Hand-over after the visit to a supplier of kitchen automation. It sells to builders of noodle counters, who bolt the equipment into their own stations. It wants a six-axis collaborative arm with a wire noodle basket that dips, shakes and tips a portion into a guest's bowl. Expect 600 a year.

- Reach 900 mm, payload 4 kg at the wrist, with our basket tool carried on top of that.
- Speed 180°/s at the three main axes, 225°/s at the wrist axes. Travel at least ±300°, elbow ±140°. Repeatability ±0.1 mm, as the arm is also sold for other work.
- At most 26 kg with the tool, so that two fitters can lift it in.
- The counter has four M10 bolts on a 154 mm circle and two 6 mm dowels between them on the same circle. The base must stay within 220 mm across.
- Tool face to ISO 9409-1-50-4-M6.
- The builder's control box gives 48 V through a 12 A breaker. Typical draw is 220 W.
- Steam, splashes and a nightly wipe-down: IP54, and no cables along the outside.
- If power fails at standstill, the loaded wrist may sink 50 mm at most. A technician must be able to free a joint without power.
- The basket holds 300 g of wet noodles and dips into a basin 220 mm square and 180 mm deep. The arm parks it unaided on a stand with two upright 8 mm pins, 24 mm apart. Caught at its far edge and pushed sideways, it must come away below 100 N.

Works cost should stay under 7,000 euros, because the builders compare us with simple pick-and-place units.

We are a mid-sized robot maker with machining, sheet metal, electronics and assembly in house. Outside suppliers cover casting, forging, moulding, extrusion, rubber, gears, springs, heat treatment and coating.

## Design

**1. The stretched arm sets the shoulder.** I take links of 429 and 411.5 mm and wrist steps of 106 and 113 mm. The tool face then gets 429 + 411.5 + √(106² + 113²) = 995 mm from the shoulder axis. The payload alone asks 4 × 9.81 × 0.995 = 39 N·m. With the arm's own weight and the basket tool I estimate 122 N·m, to be confirmed by weighing. This is the main load case. The others are a power cut in that pose and a caught basket.

**2. Links side by side, so the elbow can fold.** With both links in one plane, tubes of 57.5 and 43 mm radius would need 100 mm between their axes. At a 140° fold they would have that only beyond 100 / sin 40° = 156 mm from the elbow, so the links would have to be cranked. I set the upper arm 146 mm to the side and bring the forearm back 130 mm. The tubes pass with 29 mm to spare, and the elbow gets ±155°.

**3. Strain wave gears, because play grows with reach.**
- A direct drive at 12 kPa of air-gap shear and 50 mm gap radius would be 122 / (12,000 × 2π × 0.05²) = 0.65 m long.
- A planetary gear with 3 arcmin of play would give 0.87 mm at the tool face, against ±0.1 mm.
- A 100:1 strain wave gear has practically no play and is short. A crossed roller bearing beside it takes the tilting load, so the gear carries torque only.

**4. Two joint sizes, three of each.** The elbow carries 22 N·m from the payload. About 8.8 kg of forearm, wrist and tool at some 0.4 m adds 35 N·m. That is too much for the small joint's 39 N·m, so base, shoulder and elbow share the size 25 module. At the first wrist axis the payload asks 4 × 9.81 × 0.155 = 6 N·m, and wrist and tool about as much again, so size 17 serves all three wrist joints. A third size would fit some loads more closely, but the cost aim favours 1,800 of each module a year.

**5. The motor must pass the housing's mouth.**
- The large stator is 76 mm across with a 28 mm stack. It gives 1.6 N·m, so the joint gives 1.6 × 100 × 0.8 = 128 N·m.
- Holding 122 N·m takes 1.52 N·m, which is 1.52 / (2π × 0.0285² × 0.028) = 10.6 kPa at the gap. That is usual for continuous duty.
- An 85 mm stator, 42.5 mm in radius, would cut into the M4 screws at 43.5 mm radius, and the 95 mm mouth leaves them no room further out.
- The small motor gives 0.5 × 80 = 40 N·m, rated at 39.
- Motor speeds of 3,000 and 3,750 rpm give 180 and 225°/s.

**6. A pin brake that needs 1 W.** A friction brake would need a magnet that pulls against a 130 N spring all day. Here a small solenoid holds a pin back. Without power a spring pushes it between the three arms of a steel star. The star is clamped on the rotor between dry linings, which slip at 2 × 130 × 0.35 × 0.0166 = 1.5 N·m. A load driving the gear backward then meets about 1.5 × 100 / 0.8 = 190 N·m, above the 122 it must hold and below the gear's 204 N·m peak. With the cap off, a finger frees the pin.

**7. Wires through the middle.** Each output carries a hardened tube back through the rotor. It leaves a way of 16.8 mm (wrists 8.8 mm) and turns the output encoder's disc. Each pole is three fine wires, so the breaker's 12 A puts 4 A on each. Between cable anchor and grommet, a full turn twists them 360° / 0.144 m = 2,500° per metre, and in the wrists 3,250°. I expect them to bear 2,990 and 3,440°.

**8. Cored castings for the links.** An arm housing milled from solid would start as about 6.5 kg of aluminium and end with 4 mm walls. High-pressure die casting would crush the sand core that the hollow needs. Gravity die casting in A356 suits 600 arms a year. It asks for even walls, rounded corners and stock on the machined seats. The upper tube is 115 mm across at its ends and 92 mm at the waist, where 157 N·m gives 5.6 MPa. The tubes are bonded on 20 mm spigots, and screws under rubber bands back up the bond.

**9. Steam meets six turning seams.** In each, a 4 mm foam pad squeezed to 2.7 mm presses a PTFE ring on a stainless washer. A lip seal would need a ground track, about 100 mm across at the large joints. A rubber band screens the gap. Moulded PC-ABS caps close on foam gaskets.

**10. A basket that lets go.** A latched changer would need air or wiring and would hold on to a caught sleeve. A 400 N magnet, 70 mm across, tips off at 400 × 35 / 191 = 73 N on the basket's far edge. Unequal pins seat it one way only, and two 8.2 mm sockets take the stand. At 73 N the two 4.5 mm rods see 73 × 162 / 17.9 = 660 MPa. They are therefore hard-drawn 301 wire, welded only at their tips, away from the free length that bends.

**Making**
- Gravity die cast, machined and painted: base, housings, tubes, elbow bend.
- Turned: output flanges (7075), gear cases, motor shields and carriers, encoder hubs and mounts, end drum, tool flange and handle block in aluminium; rotor shafts in 42CrMo4; hollow shafts in 420 stainless.
- Laser cut: stars, clutch plates, seam washers, base cover, light ring; also bent: cable anchors and basket lug.
- Moulded: caps and rubber bands. Die cut: gaskets and foam pads.
- Bent wire and strip: handle, rim and straps. Rim and straps are welded to a bought mesh cup.
- Bought: gears, bearings, motors, encoders, solenoids, seals, changer, connectors and screws, and the 24 V converter and prop that are packed with the arm. These last two aren't in the model yet. The drive boards are our own.

**Assembly and service**
1. Build gear and motor apart. Set the clutch nut on the bench, then put the motor into the gear.
2. Add encoder and brake, and test the module.
3. Screw the module to the link it drives. Fit washer, seal and band, then bring module and housing together.
4. Through the open cap, fit the web screws, cap pillars and drive board.
5. Work up from the base to the end drum, passing finished harnesses through each joint.
6. Fit the caps, set the zeros, then fit changer and basket.

A drive board comes out from under its cap without disturbing the encoder.

**Check against the brief**
- Reach: met, 995 mm.
- Payload 4 kg plus tool: not shown yet. I estimate 122 of 128 N·m, with the payload's centre at the tool face, and 5% is too little to spare on an estimate. The links must be weighed before release; if they are heavier, the castings must lose weight or the large motor needs a longer stack. A centre 100 mm further out adds about 3 N·m. Only 35 N·m remains up to the 157 N·m peak, so the controller slows hard moves at full stretch.
- Speeds: met, 180 and 225°/s. Whether the capped draw (see 48 V) lifts the full load at full stretch at 180°/s is to be tested.
- Travel: met, ±360° and ±155°. Software alone limits it, as there are no hard stops. Wire life is to be tested.
- Repeatability: to be tested.
- Mass: open, 23.5 of 26 kg by estimate, without the second brake pins. Arm and tool are to be put on the scales, and lightened if they pass 26 kg.
- Base: met without the plug, 178 mm foot; the cable socket reaches 92 mm from the axis. The 18 mm left of the 110 mm is too short for an M23 plug and its cable, so the socket must move, or the builder must allow the plug to stand out; that is still to be asked. Counter bolts and dowels: met, four 11 mm and two 6 mm holes on a 154 mm circle. Tool face: met, four M6 on a 50 mm circle, 63 mm spigot, 31.5 mm recess.
- 48 V: met, with a converter for the brakes' 24 V that is packed with the arm and wired in behind the breaker. Its place in the control box is to be agreed with the builder. It is sized for 2 A, as the last brake's 1 A pulse comes on top of five pins held with 1 W each, 1 + 5 / 24 = 1.2 A, or of eight with the second pins, 1.3 A. The pulses end before the arm moves. Nine held pins then take 9 / 48 = 0.2 A from the 48 V, and I set 0.5 A aside for them and the converter's losses. The wires bear the breaker's 12 A, but I estimate that a hard move would draw 27 A for a second. The controller therefore caps the arm's draw at 12 - 0.5 = 11.5 A, or 552 W, which slows hard moves. Lifting the full load at full stretch at 180°/s takes 122 × 3.14 / 0.8 = 479 W from the shoulder's motor and leaves 73 W for losses and all else. 220 W typical: to be tested.
- IP54: to be tested. No outside cables: met.
- Sinking at power loss: missed at full stretch and full load. The rotor may turn 120° before an arm meets the pin, which is 1.2° at the joint. The clutch then slips until it has stopped the fall: 1.2 × 190 / (190 - 122) = 3.4° in all at the shoulder, or 58 mm, and elbow and wrist add to it. More arms would shorten the fall but leave the pin less time to enter. Before release the large joints, which still have only one pin each in the model, must get a second pin, half a gap out of step with the first, which costs another watt and room beside the encoder and in the drive board. Of the three places that are half a gap out of step, standoffs take two and the motor's leads the third, so a new layout of standoffs and drive board has to be worked out. The shoulder then sinks 0.6 × 190 / (190 - 122) = 1.7°, or 29 mm, and leaves 21 mm for elbow and wrist, to be measured.
- Freeing a joint: met, but the cap's screws come off first, and in the large joints both pins must then be held back. A freed shoulder drops the arm and a freed elbow the forearm, so an adjustable prop is packed with the arm and must carry the forearm at the first wrist axis before anyone reaches for either brake. At full stretch it bears 122 / 0.8405 = 145 N for the shoulder and 57 / 0.4115 = 139 N for the elbow. Before a wrist joint is freed, the prop goes under the tool, where it bears about 12 / 0.155 = 77 N.
- Basket: met for size, about 170 mm across with its lug and 150 mm deep. 300 g shaken, about 6 N, asks 0.7 N·m of the magnet's 14.
- Parking: sockets fit the pins; the motion is to be tested.
- Coming away: met by calculation, 73 N sideways at the far edge. A straight pull on the magnet's axis takes the full 400 N. Contact sensing must stop the arm well before that, at a force still to be worked out and tested before release.
- Collaborative use: not shown. The arm's contact forces on people must be calculated and measured against ISO/TS 15066.
- Cost: not costed. Parts and hours must be added up against the 7,000 euros before the design is released. Two shared modules, castings, moulded caps and contact sensing from motor current instead of torque sensors serve it.

design.py (build123d, millimetres) builds the pieces and their assembly, and ends with product, the parts list, where each made piece names the folder of its shop programs. Part 1 of 3:

FILE: design.py
"""Six-axis collaborative arm, 900 mm reach and 4 kg payload, with a noodle basket on a magnetic tool changer."""

from functools import cache
from math import cos, hypot, pi, radians, sin, sqrt, tan
from types import SimpleNamespace as Sizes
from typing import NamedTuple

from build123d import *


# ---------------------------------------------------------------- axes and pose
SHOULDER_HEIGHT, SHOULDER_OFFSET, UPPER_ARM = 145, 146, 429
ELBOW_OFFSET, FOREARM, WRIST_STEP, FLANGE_REACH = 130, 411.5, 106, 113
LEAN, DROOP, PITCH, YAW, ROLL = 9.5, 20, 3.5, 36, 118
TURN_RANGE, ELBOW_RANGE, GEAR_RATIO = 360, 155, 100

# ---------------------------------------------------------------- fits and screws
SLIP, SPIGOT_PLAY, SEAT_GRIP, BOND = 0.015, 0.05, 0.005, 0.02  # on the radius: play of a turned and of a cast piece's pilot, a k5 journal, the glue line
GEAR_FIT = 0.004  # on the radius, mean of H5/h4 between ground faces: the hollow shaft has two such fits, which centre the cup within 0.015 at worst
CASE_GRIP, RING_GRIP = 0.015, 0.007  # on the radius: turned P7 bores on the gear's h5 pilots, and N7 seats on a bearing's ring; they are tight, so they add no play
STEADY_GRIP = {"Large": 0.0125, "Small": 0.01}  # on the radius: R7 seats, so that the aluminium encoder hubs still grip their turning bearing rings at 80 C
CAM_GRIP = 0.01  # on the radius: the cam's ground bore is this much under size, so that it is tight on every k5 journal
CLOCK_PLAY = 0.2  # on the diameter: pilots centre, so a dowel is tight in one piece and only clocks the others
LEAD, BREAK = 0.5, 0.3  # lead-in chamfer, broken edge
THREAD_PITCH = {1.6: 0.35, 2: 0.4, 2.5: 0.45, 3: 0.5, 4: 0.7, 5: 0.8, 6: 1, 10: 1.5}
CLEAR_D = {2: 2.4, 2.5: 2.9, 3: 3.4, 4: 4.5, 5: 5.5, 6: 6.6, 10: 11}
HEAD_D = {2: 3.8, 2.5: 4.5, 3: 5.5, 4: 7, 5: 8.5, 6: 10, 10: 16}
KEY_AF = {2: 1.5, 2.5: 2, 3: 2.5, 4: 3, 5: 4, 6: 5, 10: 8}
SINK_D = 6.72  # ISO 10642 M3

# ---------------------------------------------------------------- joint modules
# Heights run from the output face toward the cap
LARGE = Sizes(
    name="Large", gear=25, face=79, rim_r=57.5, bright=8, band_r=58, belly_r=61, belly_z=0, crown=725, wall=4,
    screw=4, count=8, port_bolt_r=52, port_r=46, port_t=12, port_screw=16, ring_screw=40, motor_screw=16, web_screw=12, dowel=(4, 10), gear_dowel=40, motor_dowel=20,
    roller=(20, 95, 15), race_r=31, hub_bolt_r=25, hub_screw=(5, 16), ring_bolt_r=41.5, pilot_r=35, spacer=23, spline=7,
    cup_r=30.7, boss_r=20, boss=3, cup_bolt_r=15.25, cup_screw=(6, 10),  # the boss of a size 25 cup
    plate=5, foot=12, web=5, foot_bolt_r=43.5, carrier_r=39.5, deck_r=37.5, stator_r=38, gap_r=28.5, stack=28, winding=5, rotor_r=24.5, overhang=2.5, back_thread=4.8,
    bearing=(30, 42, 7), steady=(20, 27, 4), seal=(35, 45, 4), tube_seal=(20, 26, 4),
    clutch_r=19, clutch_newtons=130, pin_r=32, code_r=22, board_r=47, pillar_r=51, pillar=70, pillar_angles=(45, 135, 225, 315),
    tube_r=57.5, waist_r=46, spigot_r=52, spigot_bore_r=46, spigot=20, tube_lip=6, tube_screws=12, tube_pin_angles=(0, 0), link_wall=5,
    rated=128, peak=157, speed=180, watts=500, bus_amps=12, motor_amps=9.6, motor_wire="AWG18", bus_wire="AWG22",
    socket_pegs=(), lead_angle=235, mark_angle=180, bow_angle=20, code_lead=50, splices={"J1": (19.4, 13.5), "J2": (19.4, 29)},
)
SMALL = Sizes(
    name="Small", gear=17, face=56, rim_r=43.5, bright=3, band_r=43.7, belly_r=45, belly_z=-8, crown=900, wall=3.5,
    screw=3, count=6, port_bolt_r=38.3, port_r=34, port_t=9, port_screw=10, ring_screw=25, motor_screw=12, web_screw=10, dowel=(3, 8), gear_dowel=28, motor_dowel=16,
    roller=(12, 70, 12), race_r=21, hub_bolt_r=16.5, hub_screw=(4, 10), ring_bolt_r=31, pilot_r=25, spacer=15.5, spline=5,
    cup_r=21, boss_r=13.6, boss=2.5, cup_bolt_r=9.75, cup_screw=(4, 8),  # the boss of a size 17 cup
    plate=4.5, foot=8, web=4, foot_bolt_r=31, carrier_r=27.5, deck_r=27.5, stator_r=26, gap_r=19.5, stack=18, winding=4, rotor_r=17, overhang=1.5, back_thread=5.2,
    bearing=(20, 27, 4), steady=(12, 18, 4), seal=(25, 32, 4), tube_seal=(12, 16, 3),
    clutch_r=13.5, clutch_newtons=64, pin_r=22.5, code_r=14.5, board_r=33.5, pillar_r=37, pillar=55, pillar_angles=(60, 180, 300),
    tube_r=43, waist_r=34.5, spigot_r=38, spigot_bore_r=31.5, spigot=20, tube_lip=1.5, tube_screws=8, tube_pin_angles=(0, 180), link_wall=4,
    rated=39, peak=54, speed=225, watts=150, bus_amps=7, motor_amps=3.9, motor_wire="AWG22", bus_wire="AWG24",
    socket_pegs=((-2.5, -22), (2.5, -22)), lead_angle=252, mark_angle=90, bow_angle=40, code_lead=45, splices={"J1": (25.4, 13.5)},
)
SEAM_BAND, TUBE_BAND = 5, 7.5
ZERO_MARK = (2, 0.7, 1.5)  # the notch in each bright ring: diameter, depth and length
BAND_T, BAND_SEAT, BAND_STRETCH, TUBE_BAND_STRETCH, BAND_GAP, BEAD = 1.6, 1.2, 0.75, 0.5, 0.2, (0.3, 1.5)
SEAM_GAP, SEAM_WASHER_T, SLIDE_RING_T, SEAM_PAD_T, SEAL_W, SEAL_PLAY, SEAL_RECESS = 1.2, 0.5, 1.5, 4, 5, 0.3, 3.5
PORT_PILOT, RING_PILOT, HUB_SCREWS, PIN, TUBE_WALL, END_FLOAT = 2.5, 2.5, 8, (2, 6), 1, 0.2
CORD, CORD_GROOVE, SNAP_RING, SNAP_GROOVE = 1.5, (2.1, 1.15), 1, 0.7  # the O-rings are squeezed by 23 %
CLUTCH_PLATE, LINING, LINING_FRICTION, CLUTCH_SPRING, SHAFT_FLAT = 0.8, 0.5, 0.35, 1.5, 0.8
NUT_T, NUT_PITCH, NUT_TRAVEL, SPANNER_HOLE = 2, 0.5, 0.6, 2
STAR_T, STAR_ARMS, STAR_ROOT, STAR_TIP, STAR_LAND, STAR_FILLET = 1.5, 3, 7.5, 2.5, 2, 4
DECK, DECK_ROOM, DECK_PILOT, MOUNT_ANGLES, RUNNING_GAP = 6, 3.8, (2.5, 1.3), (70, 310), 0.4
MOTOR_DISC_T, READER_T, OUTPUT_DISC_T, READ_GAP, READER_PILOT, SPOTFACE_D, CODE_LEAD_ANGLE = 0.8, 2.6, 2.8, 0.5, 1, 5, 155
STANDOFF, STANDOFF_ANGLES, BOARD_T, GRUB, GRUB_KEY, GRUB_ANGLE = 15, (0, 135, 225), 1.6, (1.6, 4), 0.7, 90
BRAKE_ANGLE, BRAKE_FEET, BRAKE_FOOT_T, BRAKE_PIN_D, BRAKE_BUSH_D, BUSH_ROOM_D = 180, ((0.5, 8.5), (0.5, -8.5)), 2, 6, 8, 10
SOLENOID, BRAKE_STROKE, BRAKE_HEAD, HEAD_OFFSET, STEM_R, BRAKE_SPRING = (10, 11, 20), 2, (-4.2, 1.3), 1.8, 1, 4
LEAD_SLOT_W, LEAD_SLOT_R = 8, 2
WINDING_GAP, BOSS_ROOT, HEAD_NOTCH_D = 1, 2, 10
KEY_W, KEY_L, KEY_DEPTH = 2, 6, 1.2  # DIN 6885 A 2 x 2 x 6
BRIDGE, BRIDGE_AT, BRIDGE_BOLTS, BRIDGE_SEAT, HEAT_PAD_T = (24, 12, 12), (1, -37.3), ((-8.3, 2.6), (2.3, 2.6)), 7.5, 3

# ---------------------------------------------------------------- electrics
BUS_VOLTS, PHASES, POWER_NETS, DATA_NETS = 48, "UVW", ("GND", "+48V"), ("TXP", "TXN", "RXP", "RXN")
TOOL_NETS = ("+24V", "DI0", "DI1", "DI2", "DO0", "DO1", "DO2", "GND")
SAFE_RAIL, ENCODER_NETS, BUS_WIRES = "SAFE24", ("+5V", "GND", "ENC_A", "ENC_B"), 3
BUTTON_PLUG, TOOL_PLUG, GROMMET_R, TIE_BAR, BUNDLE_D = (4, -8), (-5, 13), 5, 3.2, 4
ANCHOR_T, ANCHOR_W, ANCHOR_R, ANCHOR_BOLT_R, ANCHOR_ANGLE = 1.5, 7, (4.5, 26), (15, 22), 270
ANCHOR_DROP, TIE_DROP, TIE_NOTCH_D, TWIST_SLACK = 11.5, 8, 3, 2
PLUG_TAIL, SPLICE_LIFT, TOOL_TAIL, TOOL_SPLICE = 8, 5, 17, (18, 2, -5)


def stack_up(s):
    """The heights and radii of a joint module that follow from its sizes."""
    s.roller_z = s.bright + SEAM_BAND
    s.mouth_z, s.flange_top = s.roller_z - s.face, s.roller_z - SEAM_GAP
    s.spacer_z = s.roller_z + s.roller[2]
    s.spline_z = s.spacer_z + s.spacer
    s.plate_z = s.spline_z + s.spline
    s.carrier_z = s.plate_z + s.plate
    s.web_z = s.carrier_z + s.foot
    s.web_top = s.web_z + s.web
    s.shaft_z, s.cam_top = s.spline_z - 2, s.plate_z + 2
    s.cam_z = s.shaft_z - 1.5 - s.tube_seal[2]
    s.key_z = (s.shaft_z + s.cam_top) / 2
    s.seal_z = s.plate_z + RING_PILOT + 0.3
    s.front_z = s.seal_z + s.seal[2] + 1.1 + SNAP_RING
    s.shield_top = s.front_z + s.bearing[2] + 1.2
    s.stack_z = s.shield_top - s.overhang
    s.rear_z = s.stack_z + s.stack + s.winding + WINDING_GAP
    s.back_z = s.rear_z + s.bearing[2] + END_FLOAT
    s.clutch_z = s.back_z + 0.5
    s.star_z = s.clutch_z + CLUTCH_PLATE + LINING
    s.spring_z = s.star_z + STAR_T + LINING + CLUTCH_PLATE
    s.nut_z = s.spring_z + CLUTCH_SPRING
    s.code_z = s.nut_z + NUT_T + NUT_TRAVEL
    s.disc_z = s.code_z + 3
    s.shaft_top, s.steady_z = s.disc_z - 0.3, s.disc_z - 0.1
    s.reader_z = s.disc_z + MOTOR_DISC_T + READ_GAP
    s.output_z = s.reader_z + READER_T + READ_GAP
    s.code_top = s.output_z + OUTPUT_DISC_T
    s.deck_z = s.back_z + DECK
    s.board_z = s.deck_z + STANDOFF
    s.tube_z, s.tube_top = 2.5, s.code_top - 0.1
    s.port_seat, s.hub_seat = s.flange_top - s.screw - 0.3, s.hub_screw[0] + 0.3
    s.ring_seat, s.motor_seat = s.plate_z - 0.5 - s.ring_screw, s.spline_z + 0.5 + s.motor_screw
    s.gear_dowel_z = s.carrier_z - 1 - s.gear_dowel
    s.hub_r, s.case_r = s.roller[0] / 2, s.roller[1] / 2
    s.hollow_r, s.journal_r, s.end_r = s.hub_r - GEAR_FIT, s.bearing[0] / 2 + SEAT_GRIP, s.bearing[0] / 2 - 1
    s.sleeve_r = s.hub_r - TUBE_WALL - 0.1
    s.way_r = s.sleeve_r - 0.5
    s.star_r, s.standoff_r, s.lead_r = s.pin_r - STEM_R - RUNNING_GAP, s.pin_r + 2, s.gap_r + 3
    s.room_r, s.reader_r = s.star_r + RUNNING_GAP, s.code_r + 2.5
    s.code_seat_r, s.disc_bore_r, s.mount_r = s.steady[1] / 2 - 1, s.steady[1] / 2 + 1, s.reader_r + 2.2
    s.step_r, s.recess_r = s.band_r - BAND_SEAT, s.case_r + SEAL_W + 2 * SEAL_PLAY
    s.case_cord_r, s.hub_cord_r = s.pilot_r + 1, s.hub_r + 2


stack_up(LARGE)
stack_up(SMALL)

# ---------------------------------------------------------------- housings and caps
# The origin is where the axes cross; z points to the cap and x along the branch. seam and line are (height, slant).
TURRET = Sizes(s=LARGE, top=78, edge=9, dish=(43, 0.6), seam=(46, 16), line=(51, 13), port=SHOULDER_OFFSET - LARGE.face, spigot=False)
ARM = Sizes(s=LARGE, top=82, edge=9, dish=(42, 3), seam=(38, 23), line=(44.5, 19), port=71, spigot=True)
WRIST = Sizes(s=SMALL, top=62, edge=6, dish=(32, 0.4), seam=(26, 28), line=(33, 22.5), port=WRIST_STEP - SMALL.face, spigot=False)
FORE = Sizes(**{**vars(WRIST), "port": 51, "spigot": True})
BLEND, BLEND_FULLNESS, SEAT_DEPTH, PAD, COVE, PILLAR_AF, LEAD_NOTCH_R = 3.5, 2.4, 9, 0.5, 2, 5, 4
CAP_WALL, CAP_STEP, CAP_POCKET, GASKET_GAP, GASKET_T, GASKET_W = 2.3, 0.4, 7.5, 1.35, 2, 3.1
GASKET_INSET, CAP_WASHER, RIB_ANGLES, RIB, RIB_PLAY = 0.6, (3.2, 7, 0.5), (25, 105, 200, 285), (4, 1.7, 2.5), 0.5

# ---------------------------------------------------------------- tubes, bend and base
BEND_REACH, BEND_DROP, BEND_WALL = 64, ELBOW_OFFSET - LARGE.face, 4.5
UPPER_TUBE, FOREARM_TUBE, TUBE_SEAM = UPPER_ARM - 2 * ARM.port, FOREARM - BEND_REACH - FORE.port, 0.5
BASE_H, BASE_R, BASE_FOOT, BASE_FLARE, BASE_NECK = SHOULDER_HEIGHT - LARGE.face, 89, 9, (67, 22), (58.3, 46)
BASE_BOLT_R, BASE_SEAT, BASE_POCKET_D, BASE_ROOM_R = 77, 9, 20, (60, 51)  # four M10 bolts and two 6 mm dowels
COVER_R, COVER_T, COVER_BOLT_R = 70, 3, 64
INLET_Y, INLET_Z, INLET_PAD, INLET_THREAD = 68, 35, 32, 20  # M20 x 1.5 for an M23 socket

# ---------------------------------------------------------------- end module and tool, as depths from the J6 output face
DRUM_R, DRUM_STEP_R, LIGHT_Z, LIGHT_W, DRUM_END, FITTING_Z = 44.5, 41.5, 32, 4, 38, 17
DRUM_BORE_R, LIGHT_PLAY, LAMP_TAB, LAMP_NOTCH_W = 33, 0.4, (41.2, 7), 8
DRUM_RELIEF = (DRUM_BORE_R, 39.5, -26, -12.5)  # a groove for lightness between the two screw circles
FACE_DOWEL, FACE_DOWEL_ANGLE, FACE_DOWEL_OUT, FLANGE_POCKET = (4, 10), 67.5, 3.5, (19, 10)
LAMPS, BUTTON_ANGLE, SOCKET_ANGLE, FITTING_SEAT = 8, 315, 135, 43
FACE_BOLT_R, FACE_BOLT_ANGLE, FLANGE_FRONT, FLANGE_EDGE = 37.3, 28, 45, 2.5
TOOL_FACE = FLANGE_REACH - SMALL.face
ISO_R, ISO_BOLT_R, ISO_RECESS_R, ISO_RECESS = 31.5, 25, 15.75, 6  # ISO 9409-1-50-4-M6
TOOL_BOARD_R, TOOL_BOARD_BOLT_R, TOOL_STANDOFF = 32, 24, 3
CHANGER_R, MASTER_T, TOOL_PLATE_T, BLOCK_T, LID_T = 35, 24, 12, 19, 4
BLOCK_Z = TOOL_FACE + MASTER_T + TOOL_PLATE_T
LID_Z = BLOCK_Z + BLOCK_T
LID_BOLT_R, BLOCK_BOLT_R, BLOCK_PILOT_R = 26.5, 18, 10
CHANGER_PINS = ((90, 8), (270, 5))  # angle and diameter: unequal, so that the tool seats one way only
STAND_SOCKET, STAND_SPAN = (8.2, 18), 24  # in the plate's underside, for the two upright 8 mm pins of a parking stand
HANDLE_D, HANDLE_SPAN, HANDLE_LOOP_X = 4.5, 18, 14
HANDLE_TIP_X, LUG_T, LUG_W, LUG_BEND_R, LUG_FLANGE, LUG_CORNER, LUG_HOLE_D = 90, 3, 50, 4, 22, 11, 4.6
LID_GAP = 0.2  # the lid bears on the handle, not on the block
GROOVE_W, GROOVE_DEPTH = HANDLE_D + 0.4, HANDLE_D - LID_GAP
RIM_R, RIM_D, BASKET_DROP, BASKET_REACH, BASKET_TILT = 68, 7, 76, 201, 8
BASKET_WALL, BASKET_ARCS = 65, ((110, 25), (55, 65))  # the straight wall, then (radius, angle) round to the bottom
STRAP_W, STRAP_T, STRAP_ANGLE = 6, 1.5, 45
MESH_WIRE, MESH_PITCH, MESH_RIBS = 1.1, 4.5, 80
RIM_GROOVE, RIM_GROOVE_FLOOR = 2, 1  # takes the cut edge of the mesh
RIM_GROOVE_R = RIM_R - STRAP_T / 2 + 0.1 - RIM_GROOVE / 2

UP, DOWN, ROUND = (0, 0, 1), (0, 0, -1), "round"
FLIP, ALONG_X = Rot(180, 0, 0), Rot(0, 90, 0)


# ================================================================ features
def polar(r, angle, z=0):
    return Vector(r * cos(radians(angle)), r * sin(radians(angle)), z)


def circle(r, count, z=0, start=0):
    return [polar(r, start + k * 360 / count, z) for k in range(count)]


def chamfered(corners):
    """A closed outline from corners (r, z) or (r, z, chamfer). A corner (r, z, radius, ROUND) is rounded by turned."""
    points = []
    for k, (r, z, *size) in enumerate(corners):
        if not size:
            points.append((r, z))
            continue
        for r2, z2, *_ in (corners[k - 1], corners[(k + 1) % len(corners)]):
            share = size[0] / hypot(r2 - r, z2 - z)
            points.append((r + (r2 - r) * share, z + (z2 - z) * share))
    return points


def turned(corners):
    """The solid of revolution about z of a half section."""
    with BuildPart() as part:
        with BuildSketch(Plane.XZ) as half:
            Polygon(*chamfered([c[:2] if ROUND in c else c for c in corners]), align=None)
            for r, z, radius, _ in (c for c in corners if ROUND in c):
                fillet(half.vertices().sort_by_distance((r, z))[0], radius)
        revolve(axis=Axis.Z)
    return part.part


def ring(r0, r1, z0, z1, *edge):
    return turned([(r0, z0, *edge) if r0 else (0, z0), (r1, z0, *edge), (r1, z1, *edge), (r0, z1, *edge) if r0 else (0, z1)])


class Drilling(NamedTuple):
    """A hole: depth is that of the full diameter; bore is a counterbore (diameter, depth), sink a countersink's diameter."""

    at: Vector
    along: Vector
    d: float
    depth: float
    tap: float = 0
    pitch: float = 0
    tap_depth: float = 0
    bore: tuple = ()
    sink: float = 0
    ream: bool = False

    def on(self, plane):
        return self._replace(at=plane.from_local_coords(self.at), along=plane.from_local_coords(Vector(self.along)) - plane.origin)


def tapped(at, along, size, depth, pitch=0, **more):
    pitch = pitch or THREAD_PITCH[size]
    return Drilling(at, along, round(size - pitch, 2), depth + 2 * pitch, size, pitch, depth, **more)


def drill(holes):
    """Cuts the holes from the part that is being built."""
    tools = []
    for h in holes:
        r, mouth = h.d / 2, (h.tap or h.d) / 2
        side = [(mouth, 0)]
        if h.bore:
            side = [(h.bore[0] / 2, 0), (h.bore[0] / 2, h.bore[1]), (mouth, h.bore[1])]
        if h.sink:
            side = [(h.sink / 2, 0), (mouth, h.sink / 2 - mouth)]
        if h.tap:
            side += [(mouth, h.tap_depth), (r, h.tap_depth)]
        tools.append(Plane(h.at, z_dir=h.along) * turned([(0, 0), *side, (r, h.depth), (0, h.depth + 0.6 * r)]))
    add(tools, mode=Mode.SUBTRACT)


def motor_bolts(s, z):
    return circle(s.foot_bolt_r, s.count, z)


def web_bolts(s, z):
    return circle(s.foot_bolt_r, s.count, z, 180 / s.count)


def ring_bolts(s, z):
    return circle(s.ring_bolt_r, s.count, z, 180 / s.count)


def hub_bolts(r, z=0):
    return circle(r, HUB_SCREWS, z, 180 / HUB_SCREWS)


def port_bolts(s, z):
    return circle(s.port_bolt_r, s.count, z, 180 / s.count)


def port_dowel(s, z):
    return polar(s.port_bolt_r, 360 / s.count, z)


def gear_dowel(s, z):
    return polar(s.ring_bolt_r, 270 + 90 / s.count, z)


def motor_dowel(s, z):
    return polar(s.foot_bolt_r, 90 + 90 / s.count, z)


def hub_dowel(s, z):
    return polar(s.hub_bolt_r, 180, z)


def cup_pin(s, z):
    return polar(s.boss_r - PIN[0], 0, z)


def anchor_bolts(z=0):
    return [polar(r, ANCHOR_ANGLE, z) for r in ANCHOR_BOLT_R]


def tube_pin(s, angle=0, z=0):
    return polar((s.spigot_r + s.tube_r - BAND_SEAT) / 2, angle, z)


def clocking_hole(s, at, way, thickness, **more):
    return Drilling(at, way, s.dowel[0] + CLOCK_PLAY, thickness + 0.5, **more)


def clearance_holes(s, places, way, thickness):
    return [Drilling(p, way, CLEAR_D[s.screw], thickness + 0.5) for p in places]


def port_holes(s):
    """Where an output flange is screwed on: a tapped circle and a dowel hole."""
    return [*(tapped(p, DOWN, s.screw, s.port_t + 1.5) for p in port_bolts(s, 0)), Drilling(port_dowel(s, 0), DOWN, s.dowel[0], s.dowel[1] / 2 + 1.5, ream=True)]


def tube_bolts(s, r):
    """The radial screws under a tube's band: each one's place at that radius, and the way inward."""
    return [(p, Vector(-p.X, -p.Y, 0).normalized()) for p in circle(r, s.tube_screws, s.tube_lip + TUBE_BAND / 2, 180 / s.tube_screws)]


def spigot_holes(s):
    return [*(tapped(p, way, 3, s.spigot_r - s.spigot_bore_r + 1.5) for p, way in tube_bolts(s, s.spigot_r)), Drilling(tube_pin(s), DOWN, PIN[0] + CLOCK_PLAY / 2, PIN[1] / 2)]


def spigot(s):
    return turned([(0, 0), (s.spigot_r - SPIGOT_PLAY, 0), (s.spigot_r - SPIGOT_PLAY, s.spigot, LEAD), (0, s.spigot)])


# ================================================================ housings
def skin_r(s, z):
    return s.belly_r - (z - s.belly_z) ** 2 / (2 * s.crown)


def slanted(height, slant):
    return Plane(Pos(0, 0, height) * Rot(0, -slant, 0))


def port_plane(h):
    return Plane((h.port, 0, 0), (0, 0, 1), (1, 0, 0))


def barrel(h, inset=0, low=None, sunk=0, blended=False):
    """The crowned body that a housing and its cap share, or the same set in from the side and sunk from the top; blended rounds the lip and the foot of its dish."""
    s, top = h.s, h.top - sunk
    low = s.mouth_z if low is None else low
    dish_r, dish = h.dish[0] + 0.4 * sunk, h.dish[1]
    start, corner = (skin_r(s, low) - inset, low), (skin_r(s, top) - inset, top)
    control = (start[0] - (low - s.belly_z) / s.crown * (top - low) / 2, (low + top) / 2)
    with BuildPart() as part:
        with BuildSketch(Plane.XZ) as half:
            with BuildLine():
                Bezier(start, control, corner)
                Polyline(corner, (dish_r, top), (dish_r - dish, top - dish), (0, top - dish), (0, low), start)
            make_face()
            fillet(half.vertices().sort_by_distance(corner)[0], h.edge - sunk)
            if blended:
                fillet(half.vertices().sort_by_distance((dish_r, top))[0], 2 * dish)
                fillet(half.vertices().sort_by_distance((dish_r - dish, top - dish))[0], dish)
        revolve(axis=Axis.Z)
    return part.part


def branch(h):
    """The neck that flows from the round port into the barrel, lofted through rings that open and wrap round it."""
    s = h.s

    def section(turn, flat=False):
        points = []
        for k in range(24):
            up, side = cos((k + 3) * pi / 12), sin((k + 3) * pi / 12)
            full = (abs(up) ** BLEND_FULLNESS + abs(side) ** BLEND_FULLNESS) ** (-1 / BLEND_FULLNESS)
            z = up * (s.tube_r + ((s.tube_r + BLEND) * full - s.tube_r) * (1 - cos(turn)))
            y = side * (s.tube_r + ((s.belly_r - 0.8) * full - s.tube_r) * (1 - cos(turn)))
            root = sqrt((skin_r(s, z) - 0.3) ** 2 - y * y)
            points.append((0 if flat else root + (h.port - root) * (1 - sin(turn)), y, z))
        return Wire([Edge.make_spline(points, periodic=True, parameters=list(range(25)))])

    rings, back = [section(k * pi / 12) for k in range(7)], section(pi / 2, flat=True)
    return Solid(Shell([Face(rings[0]), *Shell.make_loft(rings).faces(), *Shell.make_loft([rings[-1], back], True).faces(), Face(back)])).fix()


def web(s, stock=0):
    """The shelf across a housing that carries the joint module."""
    low, high, root = s.web_z - s.face, s.web_top - s.face, s.belly_r - s.wall
    with BuildPart() as part:
        add(turned([(0, low + PAD), (root - 1.2, low + PAD), (root + 0.3, low - 1), (2 * root, low - 1), (2 * root, high + 1), (root + 0.3, high + 1), (root - 1.2, high - PAD), (0, high - PAD)]))
        split(bisect_by=Plane.YZ.offset(s.case_r + 0.5), keep=Keep.BOTTOM)
        with BuildSketch(Plane.XY.offset(low - stock)):
            Circle(s.case_r - 0.7)
        extrude(amount=s.web + 2 * stock)
        with BuildSketch(Plane.XY.offset(high - PAD)):
            for angle in s.pillar_angles:
                with Locations(polar(s.pillar_r - 3, angle)):
                    SlotCenterToCenter(6, PILLAR_AF + 1, rotation=angle)
        extrude(amount=PAD + stock)
        Hole(s.carrier_r + 0.5 - stock)
        with Locations(polar(s.carrier_r, s.lead_angle)):
            Hole(LEAD_NOTCH_R)
    return part.part


def housing_room(h, stock=0):
    """The hollow of a housing; stock is what the casting keeps on the machined faces."""
    s = h.s
    lead = () if stock else (LEAD,)
    seat_r, mouth = s.case_r - stock, s.mouth_z - stock
    recess_r, floor = (seat_r + 2, mouth) if stock else (s.recess_r, mouth + SEAL_RECESS)
    end = h.port + stock + (s.spigot if h.spigot else 0)
    bore_r = s.spigot_bore_r if h.spigot else s.port_r - stock
    neck = h.port - (6 if h.spigot else s.port_t)
    with BuildPart() as part:
        add(barrel(h, s.wall + 0.15 * stock, s.mouth_z + SEAT_DEPTH))
        fillet(part.edges().sort_by(Axis.Z)[0], COVE)
        add(turned([(0, mouth - 1), (recess_r, mouth - 1), (recess_r, floor), (seat_r, floor, *lead), (seat_r, mouth + 20), (0, mouth + 20)]))
        add(port_plane(h).offset(-h.port) * turned([(0, 0), (s.tube_r - s.wall, 0), (s.tube_r - s.wall, neck, COVE, ROUND), (bore_r, neck), (bore_r, end, *(() if h.spigot else lead)), (bore_r + 2, end), (bore_r + 2, end + 1), (0, end + 1)]))
        add(web(s, stock), mode=Mode.SUBTRACT)
    return part.part


def web_holes(s):
    top = s.web_top - s.face
    return [*clearance_holes(s, web_bolts(s, top), DOWN, s.web), clocking_hole(s, motor_dowel(s, top - s.web), UP, s.web, sink=s.dowel[0] + 1.5),
            *(tapped(polar(s.pillar_r, a, top), DOWN, 3, s.web + 1) for a in s.pillar_angles)]


def branch_holes(h):
    return [hole.on(port_plane(h)) for hole in (spigot_holes if h.spigot else port_holes)(h.s)]


def housing(h):
    with BuildPart() as part:
        add(barrel(h))
        split(bisect_by=slanted(*h.seam), keep=Keep.BOTTOM)
        add(branch(h))
        if h.spigot:
            add(port_plane(h) * spigot(h.s))
        add(housing_room(h), mode=Mode.SUBTRACT)
        drill(web_holes(h.s) + branch_holes(h))
    return part.part


def make_turret_housing():
    return housing(TURRET)


def make_arm_housing():
    return housing(ARM)


def make_forearm_housing():
    return housing(FORE)


def make_wrist_housing():
    return housing(WRIST)


# ================================================================ caps, gaskets and bands
def cap_floor(s):
    return s.web_top - s.face + s.pillar + CAP_WALL


def cap_pockets(h, grown=0):
    """The notches for the screw heads in a cap's rim, or their walls."""
    s = h.s
    with BuildPart() as part:
        with BuildSketch(Plane.XY.offset(cap_floor(s) - grown)):
            with PolarLocations(s.pillar_r + 5, len(s.pillar_angles), s.pillar_angles[0]):
                RectangleRounded(10 + CAP_POCKET + 1.5 * grown, CAP_POCKET + 1.5 * grown, 2 + 0.75 * grown)
        extrude(amount=15, taper=-2)
    return part.part


def cap_rim(h):
    return slanted(*h.seam).offset(GASKET_GAP)


def cap_outside(h):
    s = h.s
    with BuildPart() as part:
        add(barrel(h))
        split(bisect_by=slanted(*h.line), keep=Keep.BOTTOM)
        add(barrel(h, CAP_STEP, blended=True))
        split(bisect_by=cap_rim(h), keep=Keep.TOP)
        add(cap_pockets(h), mode=Mode.SUBTRACT)
        with Locations([polar(s.pillar_r, a, cap_floor(s) - CAP_WALL / 2) for a in s.pillar_angles]):
            Cylinder(CLEAR_D[3] / 2, CAP_WALL, mode=Mode.SUBTRACT)
    return part.part


def cap_room(h):
    with BuildPart() as part:
        add(barrel(h, CAP_WALL + CAP_STEP / 2, sunk=CAP_WALL, blended=True))
        add(cap_pockets(h, CAP_WALL), mode=Mode.SUBTRACT)
    return part.part


def cap_ribs(h):
    """Their tips reach into the housing and take a knock on the cap.."""
    s, (width, thickness, reach), ribs = h.s, RIB, []
    for angle in RIB_ANGLES:
        rim = h.seam[0] + polar(s.belly_r - s.wall, angle).X * tan(radians(h.seam[1]))
        tip, top, outer = rim - reach, h.top - h.dish[1] / 2 - 0.5, skin_r(s, rim) - s.wall - RIB_PLAY
        draft = 0.01 * (top - tip)
        side = Polygon((-thickness / 2, tip), (thickness / 2, tip), (thickness / 2 + draft, top), (-thickness / 2 - draft, top), align=None)
        blade = Rot(0, 0, angle) * extrude(Plane.YZ * side, s.belly_r) - turned([(0, tip - 1), (outer - width, tip - 1), (outer - width - draft, top + 1), (0, top + 1)])
        tongue = turned([(0, tip - 1), (outer - 1, tip - 1), (outer - 0.05, tip + 1), (outer, rim + 3), (0, rim + 3)])
        ribs.append(blade & (tongue + barrel(h, 2 * CAP_STEP, sunk=1).split(cap_rim(h), Keep.TOP)))
    return ribs


def cap(h):
    ribs = cap_ribs(h)
    with BuildPart() as part:
        add(cap_outside(h))
        add(cap_room(h), mode=Mode.SUBTRACT)
        add(ribs)
    return part.part


def make_turret_cap():
    return cap(TURRET)


def make_arm_cap():
    return cap(ARM)


def make_wrist_cap():
    return cap(WRIST)


def seam_outline(h, inset, count=24):
    """Points round a housing's slanted rim, in the plane of the rim."""
    height, slant = h.seam[0], radians(h.seam[1])
    points = []
    for way in circle(1, count):
        r = h.s.belly_r
        for _ in range(6):
            r = skin_r(h.s, height + r * way.X * tan(slant)) - inset
        points.append((r * way.X / cos(slant), r * way.Y))
    return points


def gasket(h):
    with BuildPart() as part:
        with BuildSketch():
            for inset, mode in ((GASKET_INSET, Mode.ADD), (GASKET_INSET + GASKET_W, Mode.SUBTRACT)):
                with BuildLine():
                    Spline(seam_outline(h, inset), periodic=True)
                make_face(mode=mode)
        extrude(amount=GASKET_T)
    return part.part


def make_turret_gasket():
    return gasket(TURRET)


def make_arm_gasket():
    return gasket(ARM)


def make_wrist_gasket():
    return gasket(WRIST)


def seam_band(s):
    """As moulded, 1.5 mm under its seat. It grips the flange, a bead in the flange's groove keeps it there, and it runs clear of the housing."""
    r, low, high = s.step_r - BAND_STRETCH, s.bright, s.roller_z - BAND_GAP
    return turned([(r - BEAD[0], low), (r + BAND_T, low), (r + BAND_T, high), (r, high), (r, low + BEAD[1]), (r - BEAD[0], low + BEAD[1])])


def tube_band(s):
    """As moulded, 1 mm under the floor of the groove that holds it."""
    r = s.tube_r - BAND_SEAT - TUBE_BAND_STRETCH
    return ring(r, r + BAND_T, s.tube_lip, s.tube_lip + TUBE_BAND)


def seam_washer(s):
    """Bedded on sealant, it shuts the port screws' pockets and gives the seal an unbroken track.."""
    return ring(s.case_r + SEAL_PLAY - 0.1, s.step_r, 0, SEAM_WASHER_T)


def seam_ring(s, thickness):
    """The seam's seal lies in the recess of the housing's mouth: a foam pad, squeezed by 1.3 mm (24 to 41 % at the worst stack), presses a PTFE ring on the seam washer.
    It drags 0.4 N m in the large joints and 0.2 in the small.."""
    return ring(s.case_r + SEAL_PLAY, s.recess_r - SEAL_PLAY, 0, thickness)


# ================================================================ tubes, bend and base
def waisted(s, length, inset=0):
    """A tube's outer body, or its hollow: straight under the bands, and one arc through the waist."""
    r, straight = s.tube_r - inset, s.tube_lip + TUBE_BAND + 2
    end = s.spigot + 3 if inset else 0
    if inset:
        r, straight = s.spigot_r - 1.5, end + 2
    with BuildPart() as part:
        with BuildSketch(Plane.XZ):
            with BuildLine():
                ThreePointArc((r, straight), (s.waist_r - inset, length / 2), (r, length - straight))
                Polyline((r, length - straight), (r, length), (0, length), (0, 0), (r, 0), (r, straight))
            make_face()
        revolve(axis=Axis.Z)
    return part.part


def tube_ends(length):
    return [Plane.XY, Plane(Pos(0, 0, length) * FLIP)]


def tube_holes(s, length):
    floor_r = s.tube_r - BAND_SEAT
    return [Drilling(p, way, CLEAR_D[3], floor_r - s.spigot_r + 1, sink=SINK_D).on(end) for end in tube_ends(length) for p, way in tube_bolts(s, floor_r)]


def tube_pin_holes(s, length):
    return [Drilling(tube_pin(s, angle), UP, PIN[0], PIN[1] / 2 + 1, ream=True).on(end) for end, angle in zip(tube_ends(length), s.tube_pin_angles)]


def link_tube(s, length):
    socket = turned([(0, -1), (s.spigot_r + 2, -1), (s.spigot_r + 2, 0), (s.spigot_r, 0, LEAD), (s.spigot_r, s.spigot + 1), (0, s.spigot + 1)])
    groove = ring(s.tube_r - BAND_SEAT, s.tube_r + 1, s.tube_lip, s.tube_lip + TUBE_BAND)
    with BuildPart() as part:
        add(waisted(s, length))
        chamfer(part.faces().filter_by(Plane.XY).edges(), TUBE_SEAM)
        add(waisted(s, length, s.link_wall), mode=Mode.SUBTRACT)
        for end in tube_ends(length):
            add([end * socket, end * groove], mode=Mode.SUBTRACT)
        drill(tube_holes(s, length) + tube_pin_holes(s, length))
    return part.part


def make_upper_tube():
    return link_tube(LARGE, UPPER_TUBE)


def make_forearm_tube():
    return link_tube(SMALL, FOREARM_TUBE)


BEND_END = Plane((BEND_REACH, 0, -BEND_DROP), (0, 0, 1), (1, 0, 0))


def bend_body(inset=0):
    """A loft through circles that fan from the elbow's output round to the forearm."""
    big, small, sections = LARGE.rim_r, SMALL.tube_r, []
    for turn in (k * pi / 8 for k in range(5)):
        outer = Vector(-big + (BEND_REACH + big) * (1 - cos(turn)), 0, -(BEND_DROP + small) * sin(turn))
        inner = Vector(big + (BEND_REACH - big) * (1 - cos(turn)), 0, -(BEND_DROP - small) * sin(turn))
        across = outer - inner
        plane = Plane((outer + inner) / 2, -across + Vector(0, across.length / 2, 0), Vector(0, 1, 0).cross(across))
        sections.append(Wire.make_circle(across.length / 2 - inset, plane))
    return Solid.make_loft(sections)


def bend_room(stock=0):
    bore_r, end = LARGE.port_r - stock, SMALL.spigot + stock + 1
    with BuildPart() as part:
        add(bend_body(BEND_WALL))
        split(bisect_by=Plane.XY.offset(-LARGE.port_t), keep=Keep.BOTTOM)
        split(bisect_by=BEND_END.offset(-6), keep=Keep.BOTTOM)
        add(turned([(0, -LARGE.port_t - 1), (bore_r, -LARGE.port_t - 1), (bore_r, stock, *(() if stock else (LEAD,))), (bore_r + 2, stock), (bore_r + 2, stock + 1), (0, stock + 1)]))
        add(BEND_END * ring(0, SMALL.spigot_bore_r, -8, end))
    return part.part


def bend_holes():
    return [hole.on(BEND_END) for hole in spigot_holes(SMALL)]


def make_elbow_bend():
    with BuildPart() as part:
        add(bend_body())
        add(BEND_END * spigot(SMALL))
        add(bend_room(), mode=Mode.SUBTRACT)
        drill(port_holes(LARGE) + bend_holes())
    return part.part


def base_body(stock=0):
    """The flared foot with the pad for the cable inlet."""
    with BuildPart() as part:
        with BuildSketch(Plane.XZ):
            with BuildLine():
                ThreePointArc((BASE_R - 0.5, BASE_FOOT), BASE_FLARE, BASE_NECK)
                Polyline(BASE_NECK, (LARGE.rim_r, BASE_H + stock), (0, BASE_H + stock), (0, -stock), (BASE_R, -stock), (BASE_R - 0.5, BASE_FOOT))
            make_face()
        revolve(axis=Axis.Z)
        with BuildSketch(Plane.XY.offset(BASE_FOOT)):
            RectangleRounded(INLET_PAD + 4, INLET_Y + 3, 3, align=(Align.CENTER, Align.MIN))
        extrude(amount=INLET_Z + INLET_PAD / 2 - BASE_FOOT, taper=2)
    return part.part


def base_top_holes():
    above = BASE_FLARE[1] + 2
    return [*(h.on(Plane.XY.offset(BASE_H)) for h in port_holes(LARGE)), *(Drilling(p, DOWN, CLEAR_D[10], above + 0.5, bore=(BASE_POCKET_D, above - BASE_SEAT)) for p in circle(BASE_BOLT_R, 4, above, 45))]


def base_sole_holes():
    return [*(tapped(p, UP, 3, 6) for p in circle(COVER_BOLT_R, 4, COVER_T + 0.5)), *(Drilling(p, UP, 6, 7, ream=True) for p in circle(BASE_BOLT_R, 2))]


def inlet_hole():
    return tapped(Vector(0, INLET_Y + 3, INLET_Z), (0, -1, 0), INLET_THREAD, 22, 1.5, bore=(28, 3))


def make_base():
    recess = COVER_T + 0.5
    with BuildPart() as part:
        add(base_body())
        add(turned([(0, 0), (COVER_R + 0.3, 0), (COVER_R + 0.3, recess), (BASE_ROOM_R[0], recess), (BASE_ROOM_R[1], BASE_H - LARGE.port_t, COVE, ROUND), (LARGE.port_r, BASE_H - LARGE.port_t),
                    (LARGE.port_r, BASE_H - LEAD), (LARGE.port_r + LEAD, BASE_H), (0, BASE_H)]), mode=Mode.SUBTRACT)
        drill([*base_top_holes(), *base_sole_holes(), inlet_hole()])
    return part.part


def cover_holes():
    return [Drilling(p, UP, CLEAR_D[3], COVER_T + 0.5, sink=SINK_D) for p in circle(COVER_BOLT_R, 4)]


def make_base_cover():
    with BuildPart() as part:
        add(ring(0, COVER_R - 0.2, 0, COVER_T))
        drill(cover_holes())
    return part.part


# ================================================================ joint modules: made pieces
def flange_section(s):
    step_r, boss_r, bore_r = s.step_r, s.race_r - 0.8, s.hub_r + BOND
    return [(s.port_r - 4, -PORT_PILOT, BREAK), (s.port_r - SPIGOT_PLAY, -PORT_PILOT, LEAD), (s.port_r - SPIGOT_PLAY, 0), (s.rim_r, 0, BREAK), (s.rim_r, s.bright), (step_r, s.bright),
            (step_r, s.flange_top, BREAK), (boss_r, s.flange_top), (boss_r, s.roller_z), (bore_r, s.roller_z, LEAD), (bore_r, s.tube_z), (s.way_r, s.tube_z), (s.way_r, 0, 2), (s.port_r - 4, 0)]


def flange_top_holes(s):
    return [*(Drilling(p, DOWN, CLEAR_D[s.screw], s.flange_top + 0.5, bore=(HEAD_D[s.screw] + 0.5, s.flange_top - s.port_seat)) for p in port_bolts(s, s.flange_top)),
            clocking_hole(s, hub_dowel(s, s.roller_z), DOWN, s.dowel[1] / 2)]


def flange_face_holes(s):
    size = s.hub_screw[0]
    return [*(Drilling(p, UP, CLEAR_D[size], s.roller_z + 0.5, bore=(HEAD_D[size] + 0.5, s.hub_seat)) for p in hub_bolts(s.hub_bolt_r)),
            Drilling(port_dowel(s, 0), UP, s.dowel[0], s.flange_top + 1.5, ream=True), *(tapped(p, UP, 3, 4.4) for p in anchor_bolts())]


def bead_groove(s):
    """A groove is (radius of its mouth, radius of its floor, lower flank, upper flank)."""
    return s.step_r, s.step_r - BEAD[0], s.bright, s.bright + BEAD[1]


def zero_mark(s):
    return polar(s.rim_r + ZERO_MARK[0] / 2 - ZERO_MARK[1], s.mark_angle)


def flange(s):
    """The output flange; its rim is the bright ring at the turning seam."""
    with BuildPart() as part:
        add(turned(flange_section(s)))
        cut_groove(*bead_groove(s))
        with Locations(zero_mark(s)):
            Cylinder(ZERO_MARK[0] / 2, 2 * ZERO_MARK[2], mode=Mode.SUBTRACT)
        drill(flange_top_holes(s) + flange_face_holes(s))
    return part.part


def hollow_shaft_section(s):
    inner = s.hub_r - TUBE_WALL
    return [(inner, s.tube_z), (s.hollow_r, s.tube_z, BREAK), (s.hollow_r, s.tube_top - 1), (s.hollow_r - 0.4, s.tube_top), (inner, s.tube_top)]


def hollow_shaft(s):
    """Bonded into the flange, it centres the cup on the main bearing and brings the output's angle back to the encoder, where the steady bearing holds it.
    It is hardened to 50 HRC and ground for the inner seal."""
    return turned(hollow_shaft_section(s))


def sleeve(s):
    return ring(s.way_r, s.sleeve_r, s.tube_z, s.tube_top - 0.2)


def spacer_section(s):
    bore_r, case_r, low, high = s.pilot_r - CASE_GRIP, s.case_r - 0.3, s.spacer_z, s.spline_z
    return [(bore_r, low, BREAK), (case_r, low, BREAK), (case_r, high, BREAK), (bore_r, high, BREAK)]


def spacer_holes(s):
    return [*clearance_holes(s, ring_bolts(s, s.spline_z), DOWN, s.spacer), clocking_hole(s, gear_dowel(s, s.spline_z), DOWN, s.spacer)]


def spacer(s):
    """The gear case: its one bore is pressed on the pilots of both the main bearing and the toothed ring.."""
    with BuildPart() as part:
        add(turned(spacer_section(s)))
        drill(spacer_holes(s))
    return part.part

def shield_section(s):
    case_r, seat_r, seal_r, seal_top = s.case_r - 0.3, s.bearing[1] / 2 - RING_GRIP, s.seal[1] / 2, s.seal_z + s.seal[2]
    recess_r, floor, stop, top = s.pilot_r - CASE_GRIP, s.stack_z - s.winding - WINDING_GAP, s.front_z + s.bearing[2], s.shield_top
    return [(recess_r, s.plate_z, BREAK), (case_r, s.plate_z, BREAK), (case_r, s.carrier_z, BREAK), (s.stator_r, s.carrier_z), (s.stator_r, floor, LEAD), (seat_r + 2.5, floor, BOSS_ROOT),
            (seat_r + 2.5, top, BREAK), (seat_r - 1.2, top), (seat_r - 1.2, stop), (seat_r, stop), (seat_r, seal_top, BREAK), (seal_r, seal_top), (seal_r, s.seal_z, LEAD), (recess_r, s.seal_z)]


def snap_groove(s):
    return s.bearing[1] / 2 - RING_GRIP, s.bearing[1] / 2 + SNAP_GROOVE, s.front_z - SNAP_RING - 0.05, s.front_z


def cut_groove(mouth_r, floor_r, low, high):
    add(ring(*sorted((mouth_r, floor_r)), low, high), mode=Mode.SUBTRACT)


def shield_holes(s):
    return [*clearance_holes(s, motor_bolts(s, s.plate_z), UP, s.plate), *(clocking_hole(s, place(s, s.plate_z), UP, s.plate) for place in (gear_dowel, motor_dowel))]


def shield(s):
    """The motor's front end shield. The recess for the toothed ring and the seats of the grease seal and the fixed bearing open to one side.."""
    with BuildPart() as part:
        add(turned(shield_section(s)))
        cut_groove(*snap_groove(s))
        drill(shield_holes(s))
    return part.part


def carrier_section(s):
    case_r, bore_r, seat_r, stop = s.case_r - 0.3, s.stator_r + BOND, s.bearing[1] / 2 + GEAR_FIT, s.stack_z + s.stack
    pilot_r, inner_r, top = s.room_r - SLIP, s.room_r - DECK_PILOT[0], s.back_z + DECK_PILOT[1]
    return [(bore_r, s.carrier_z, LEAD), (case_r, s.carrier_z, BREAK), (case_r, s.web_z, BREAK), (s.carrier_r, s.web_z), (s.carrier_r, s.back_z, BREAK), (pilot_r, s.back_z), (pilot_r, top, BREAK),
            (inner_r, top), (inner_r, s.back_z), (seat_r, s.back_z), (seat_r, s.rear_z, BREAK), (s.stator_r - 1, s.rear_z), (s.stator_r - 1, stop), (bore_r, stop)]


def brake_place(s):
    return Rot(0, 0, BRAKE_ANGLE) * Pos(s.pin_r, 0, s.back_z)


def bush_place(s):
    return brake_place(s) * Pos(-HEAD_OFFSET, 0)


def lead_place(s):
    """Where the motor's leads rise from the end of the winding."""
    return Rot(0, 0, s.lead_angle) * Pos(s.lead_r, 0, s.stack_z + s.stack + s.winding)


def bridge_place(s):
    return Pos(*BRIDGE_AT, s.deck_z)


def mount_bolts(s, z):
    return [polar(s.standoff_r, angle, z) for angle in MOUNT_ANGLES]


def solenoid_bolts(s, z):
    return [(brake_place(s) * Pos(*foot, z - s.back_z)).position for foot in BRAKE_FEET]


def reader_bolts(s, z):
    return circle(s.reader_r, 3, z)


def carrier_foot_holes(s):
    return [*clearance_holes(s, motor_bolts(s, s.carrier_z), UP, s.foot), *(tapped(p, UP, s.screw, s.foot + 1.5) for p in web_bolts(s, s.carrier_z)),
            Drilling(motor_dowel(s, s.carrier_z), UP, s.dowel[0], s.foot + 1.5, ream=True)]


def carrier_counterbores(s):
    return [Drilling(p, DOWN, CLEAR_D[s.screw], s.foot, bore=(HEAD_D[s.screw] + 0.5, s.web_z - s.motor_seat)) for p in motor_bolts(s, s.web_z) if s is SMALL]


def head_notches(s):
    """The large carrier's foot is too narrow for counterbores: the heads of its screws lie in notches that open outward."""
    return circle(s.foot_bolt_r + (HEAD_NOTCH_D - HEAD_D[s.screw] - 0.5) / 2, s.count)


def carrier_back_holes(s):
    places = mount_bolts(s, s.back_z) + solenoid_bolts(s, s.back_z)
    return [*(tapped(p, DOWN, 2.5, s.back_thread) for p in places), Drilling(bush_place(s).position, DOWN, BRAKE_BUSH_D, s.back_z - s.rear_z + 0.6, ream=True)]


def carrier(s):
    """The stator carrier."""
    with BuildPart() as part:
        add(turned(carrier_section(s)))
        with BuildSketch(Plane(bush_place(s))):
            Circle(BUSH_ROOM_D / 2)
        extrude(amount=DECK_ROOM, mode=Mode.SUBTRACT)
        with BuildSketch(Plane.XY.offset(s.rear_z)):
            with Locations(Rot(0, 0, s.lead_angle) * Pos(s.lead_r - LEAD_SLOT_R, 0)):
                RectangleRounded(2 * LEAD_SLOT_W, LEAD_SLOT_W, LEAD_SLOT_R, align=(Align.MIN, Align.CENTER))
        extrude(amount=s.deck_z - s.rear_z, mode=Mode.SUBTRACT)
        if s is LARGE:
            with BuildSketch(Plane.XY.offset(s.motor_seat)):
                with Locations(head_notches(s)):
                    Circle(HEAD_NOTCH_D / 2)
            extrude(amount=s.web_z - s.motor_seat, mode=Mode.SUBTRACT)
        drill(carrier_foot_holes(s) + carrier_back_holes(s))
        drill(carrier_counterbores(s))
    return part.part


def mount_section(s):
    bore_r, pilot_r, ceiling, top = s.code_r + RUNNING_GAP, s.reader_r + SLIP, s.back_z + DECK_ROOM, s.reader_z + READER_PILOT
    return [(s.room_r, s.back_z, BREAK), (s.deck_r, s.back_z, BREAK), (s.deck_r, s.deck_z, BREAK), (s.mount_r, s.deck_z), (s.mount_r, top, BREAK), (pilot_r, top, BREAK),
            (pilot_r, s.reader_z), (bore_r, s.reader_z), (bore_r, ceiling, LEAD), (s.room_r, ceiling)]


def mount_holes(s):
    return [*(tapped(polar(s.standoff_r, a, s.deck_z), DOWN, 2.5, DECK + 1) for a in STANDOFF_ANGLES),
            *(Drilling(p, DOWN, CLEAR_D[2.5], DECK + 0.5) for p in mount_bolts(s, s.deck_z) + solenoid_bolts(s, s.deck_z)),
            Drilling((bush_place(s) * Pos(0, 0, DECK)).position, DOWN, BRAKE_PIN_D + 0.5, DECK), *(tapped(p, DOWN, 2, 4.2) for p in reader_bolts(s, s.reader_z))]


def mount_bridge_holes(s):
    return [tapped((bridge_place(s) * Pos(*bolt, -DECK)).position, UP, 2.5, DECK + 1) for bolt in BRIDGE_BOLTS if s is LARGE]


def solenoid_flat(s):
    """How far from the axis the small mount's neck is cut back for the solenoid."""
    return s.pin_r - SOLENOID[0] / 2 - 1


def encoder_mount(s):
    """Centred on the carrier, it roofs the brake's star and carries the encoder's reader, the solenoid and the board.."""
    with BuildPart() as part:
        add(turned(mount_section(s)))
        with BuildSketch(Plane(bush_place(s))):
            Circle(BUSH_ROOM_D / 2)
        extrude(amount=DECK_ROOM, mode=Mode.SUBTRACT)
        if s is SMALL:
            with Locations(Rot(0, 0, BRAKE_ANGLE) * Pos(solenoid_flat(s), 0, s.deck_z)):
                Box(SOLENOID[0], 2 * s.mount_r, STANDOFF, align=(Align.MIN, Align.CENTER, Align.MIN), mode=Mode.SUBTRACT)
        with BuildSketch(Plane.XY.offset(s.reader_z)):
            with Locations(reader_bolts(s, 0)):
                Circle(SPOTFACE_D / 2)
        extrude(amount=READER_PILOT, mode=Mode.SUBTRACT)
        drill(mount_holes(s) + mount_bridge_holes(s))
    return part.part


def rotor_shaft_section(s):  # without the rounded grinding undercuts at its shoulders
    bore_r, shoulder_r, seat_r = s.hub_r + 0.5, s.journal_r + 1.2, s.rotor_r - BOND
    front, low, high = s.front_z + s.bearing[2], s.shield_top + 0.5, s.stack_z + s.stack + 1
    return [(bore_r, s.shaft_z, BREAK), (s.journal_r, s.shaft_z, LEAD), (s.journal_r, front), (shoulder_r, front), (shoulder_r, low),
            (seat_r, low, BREAK), (seat_r, high), (s.rotor_r + 1, high), (s.rotor_r + 1, high + 1), (shoulder_r, high + 1), (shoulder_r, s.rear_z), (s.journal_r, s.rear_z),
            (s.journal_r, s.clutch_z, BREAK), (s.end_r, s.clutch_z), (s.end_r, s.code_z, BREAK), (s.code_seat_r - GEAR_FIT, s.code_z), (s.code_seat_r - GEAR_FIT, s.shaft_top, BREAK), (bore_r, s.shaft_top, BREAK)]


def rotor_shaft(s):
    """Keyed to the wave generator. The rotor is bonded against a collar behind it, and its front end overhangs the shield's bearing boss.
    At the other end two flats drive the clutch plates, between a shoulder and the clutch nut.."""
    with BuildPart() as part:
        add(turned(rotor_shaft_section(s)))
        with BuildSketch(Plane.XZ.offset(KEY_DEPTH - s.journal_r)):
            with Locations((0, s.key_z)):
                SlotOverall(KEY_L, KEY_W, rotation=90)
        extrude(amount=-KEY_W, mode=Mode.SUBTRACT)
        with BuildSketch(Plane.XY.offset(s.clutch_z)):
            with PolarLocations(s.end_r, 2, GRUB_ANGLE):
                Rectangle(2 * SHAFT_FLAT, 2 * s.end_r)
        extrude(amount=s.code_z - s.clutch_z, mode=Mode.SUBTRACT)
    return part.part


def clutch_plate(s):
    """One under the star's lower lining and one on its upper lining.."""
    with BuildPart() as part:
        with BuildSketch():
            Circle(s.clutch_r)
        extrude(amount=CLUTCH_PLATE)
        with BuildSketch():
            Circle(s.end_r + 0.1)
            Rectangle(2 * s.clutch_r, 2 * (s.end_r - SHAFT_FLAT + 0.1), mode=Mode.INTERSECT)
        extrude(amount=CLUTCH_PLATE, mode=Mode.SUBTRACT)
    return part.part


def spanner_holes(s):
    return [Drilling(p, DOWN, SPANNER_HOLE, NUT_T + 0.5) for p in circle((s.end_r + s.clutch_r) / 2, 2, NUT_T)]


def clutch_nut(s):
    """It squeezes the wave spring. On the bench it is turned until the run-in star slips at 1.52 N m (small: 0.51) within 5 %, and is then locked with thread locker.
    A load that drives the gear backward at 80 % then meets 190 N m (64), under the gear's peak."""
    with BuildPart() as part:
        add(turned([(s.end_r, 0), (s.clutch_r, 0, BREAK), (s.clutch_r, NUT_T), (s.end_r, NUT_T)]))
        drill(spanner_holes(s))
    return part.part


def star(s):
    """The brake's star wheel, between two dry linings. When its coil is cut off the pin rises between two arms: it needs 3 ms, and at full speed a gap lasts 5.8 ms (small: 4.3).
    The pin meets an arm on its straight flank. The tapered arm takes the star's own 0.14 J (0.06) as a spring, at 1210 MPa (1130).."""
    side = [(s.clutch_r - 1, STAR_ROOT / 2), (s.star_r - STAR_LAND, STAR_TIP / 2), (s.star_r + 1, STAR_TIP / 2)]
    with BuildPart() as part:
        with BuildSketch() as outline:
            with PolarLocations(0, STAR_ARMS):
                Polygon(*((x, -y) for x, y in side), *side[::-1], align=None)
            Circle(s.star_r, mode=Mode.INTERSECT)
            Circle(s.clutch_r)
            fillet([v for v in outline.vertices() if hypot(v.X, v.Y) < s.clutch_r + 1], STAR_FILLET)
            Circle(s.end_r + 0.1, mode=Mode.SUBTRACT)
        extrude(amount=STAR_T)
    return part.part


def grub_places(s):
    """The tops of the set screws in the encoder hub and in the output's disc."""
    return [Rot(0, 0, GRUB_ANGLE) * Pos(r + GRUB[1], 0, z + OUTPUT_DISC_T / 2) * ALONG_X for r, z in ((s.code_seat_r - GEAR_FIT, s.code_z), (s.hollow_r, s.output_z))]


def grub_holes(s):
    """Tapped from the edge of each to its bore."""
    radii = ((s.code_seat_r + GRUB[1], s.code_seat_r), (s.code_r, s.hub_r))
    return [tapped(polar(edge_r, GRUB_ANGLE, place.position.Z), polar(-1, GRUB_ANGLE), GRUB[0], edge_r - bore_r + 1) for place, (edge_r, bore_r) in zip(grub_places(s), radii)]


def encoder_hub_section(s):
    edge_r, neck_r, seat_r, top = s.code_seat_r + GRUB[1], s.disc_bore_r - BOND, s.steady[1] / 2 - STEADY_GRIP[s.name], s.steady_z + s.steady[2]
    return [(s.code_seat_r, s.code_z, BREAK), (edge_r, s.code_z), (edge_r, s.disc_z), (neck_r, s.disc_z), (neck_r, top, BREAK), (seat_r, top, BREAK), (seat_r, s.steady_z), (s.code_seat_r, s.steady_z)]


def encoder_hub(s):
    """On the end of the rotor shaft it carries the motor's disc, and the sealed steady bearing, which keeps the output's disc on the axis and shuts the gap between the two shafts.."""
    with BuildPart() as part:
        add(turned(encoder_hub_section(s)))
        drill(grub_holes(s)[:1])
    return part.part


def bridge_holes():
    return [Drilling(Vector(*bolt, BRIDGE[2]), DOWN, CLEAR_D[2.5], BRIDGE[2] + 0.5, bore=(HEAD_D[2.5] + 0.5, BRIDGE[2] - BRIDGE_SEAT)) for bolt in BRIDGE_BOLTS]


def make_heat_bridge():
    """Leads the 6 W of a large drive's transistors from their pad into the carrier, and so to the casting, at about 2 K/W.."""
    with BuildPart() as part:
        Box(*BRIDGE, align=(Align.CENTER, Align.CENTER, Align.MIN))
        drill(bridge_holes())
    return part.part


def make_cable_anchor():
    """Screwed to the output flange. The bus is tied to its tumbled finger over a wrap of cloth tape, so that it twists only on the straight stretch from there to the grommet.."""
    (near, far), t = ANCHOR_R, ANCHOR_T
    with BuildPart() as part:
        with BuildSketch(Plane.XZ) as side:
            Polygon((near, 0), (near, -ANCHOR_DROP), (near + t, -ANCHOR_DROP), (near + t, -t), (far, -t), (far, 0), align=None)
            for corner, radius in (((near, 0), 2 * t), ((near + t, -t), t)):
                fillet(side.vertices().sort_by_distance(corner)[0], radius)
        extrude(amount=ANCHOR_W / 2, both=True)
        with BuildSketch(Plane.YZ):
            with Locations((ANCHOR_W / 2, -TIE_DROP), (-ANCHOR_W / 2, -TIE_DROP)):
                Circle(TIE_NOTCH_D / 2)
        extrude(amount=far, mode=Mode.SUBTRACT)
        with Locations([(r, 0) for r in ANCHOR_BOLT_R]):
            Hole(CLEAR_D[3] / 2)
    return part.part
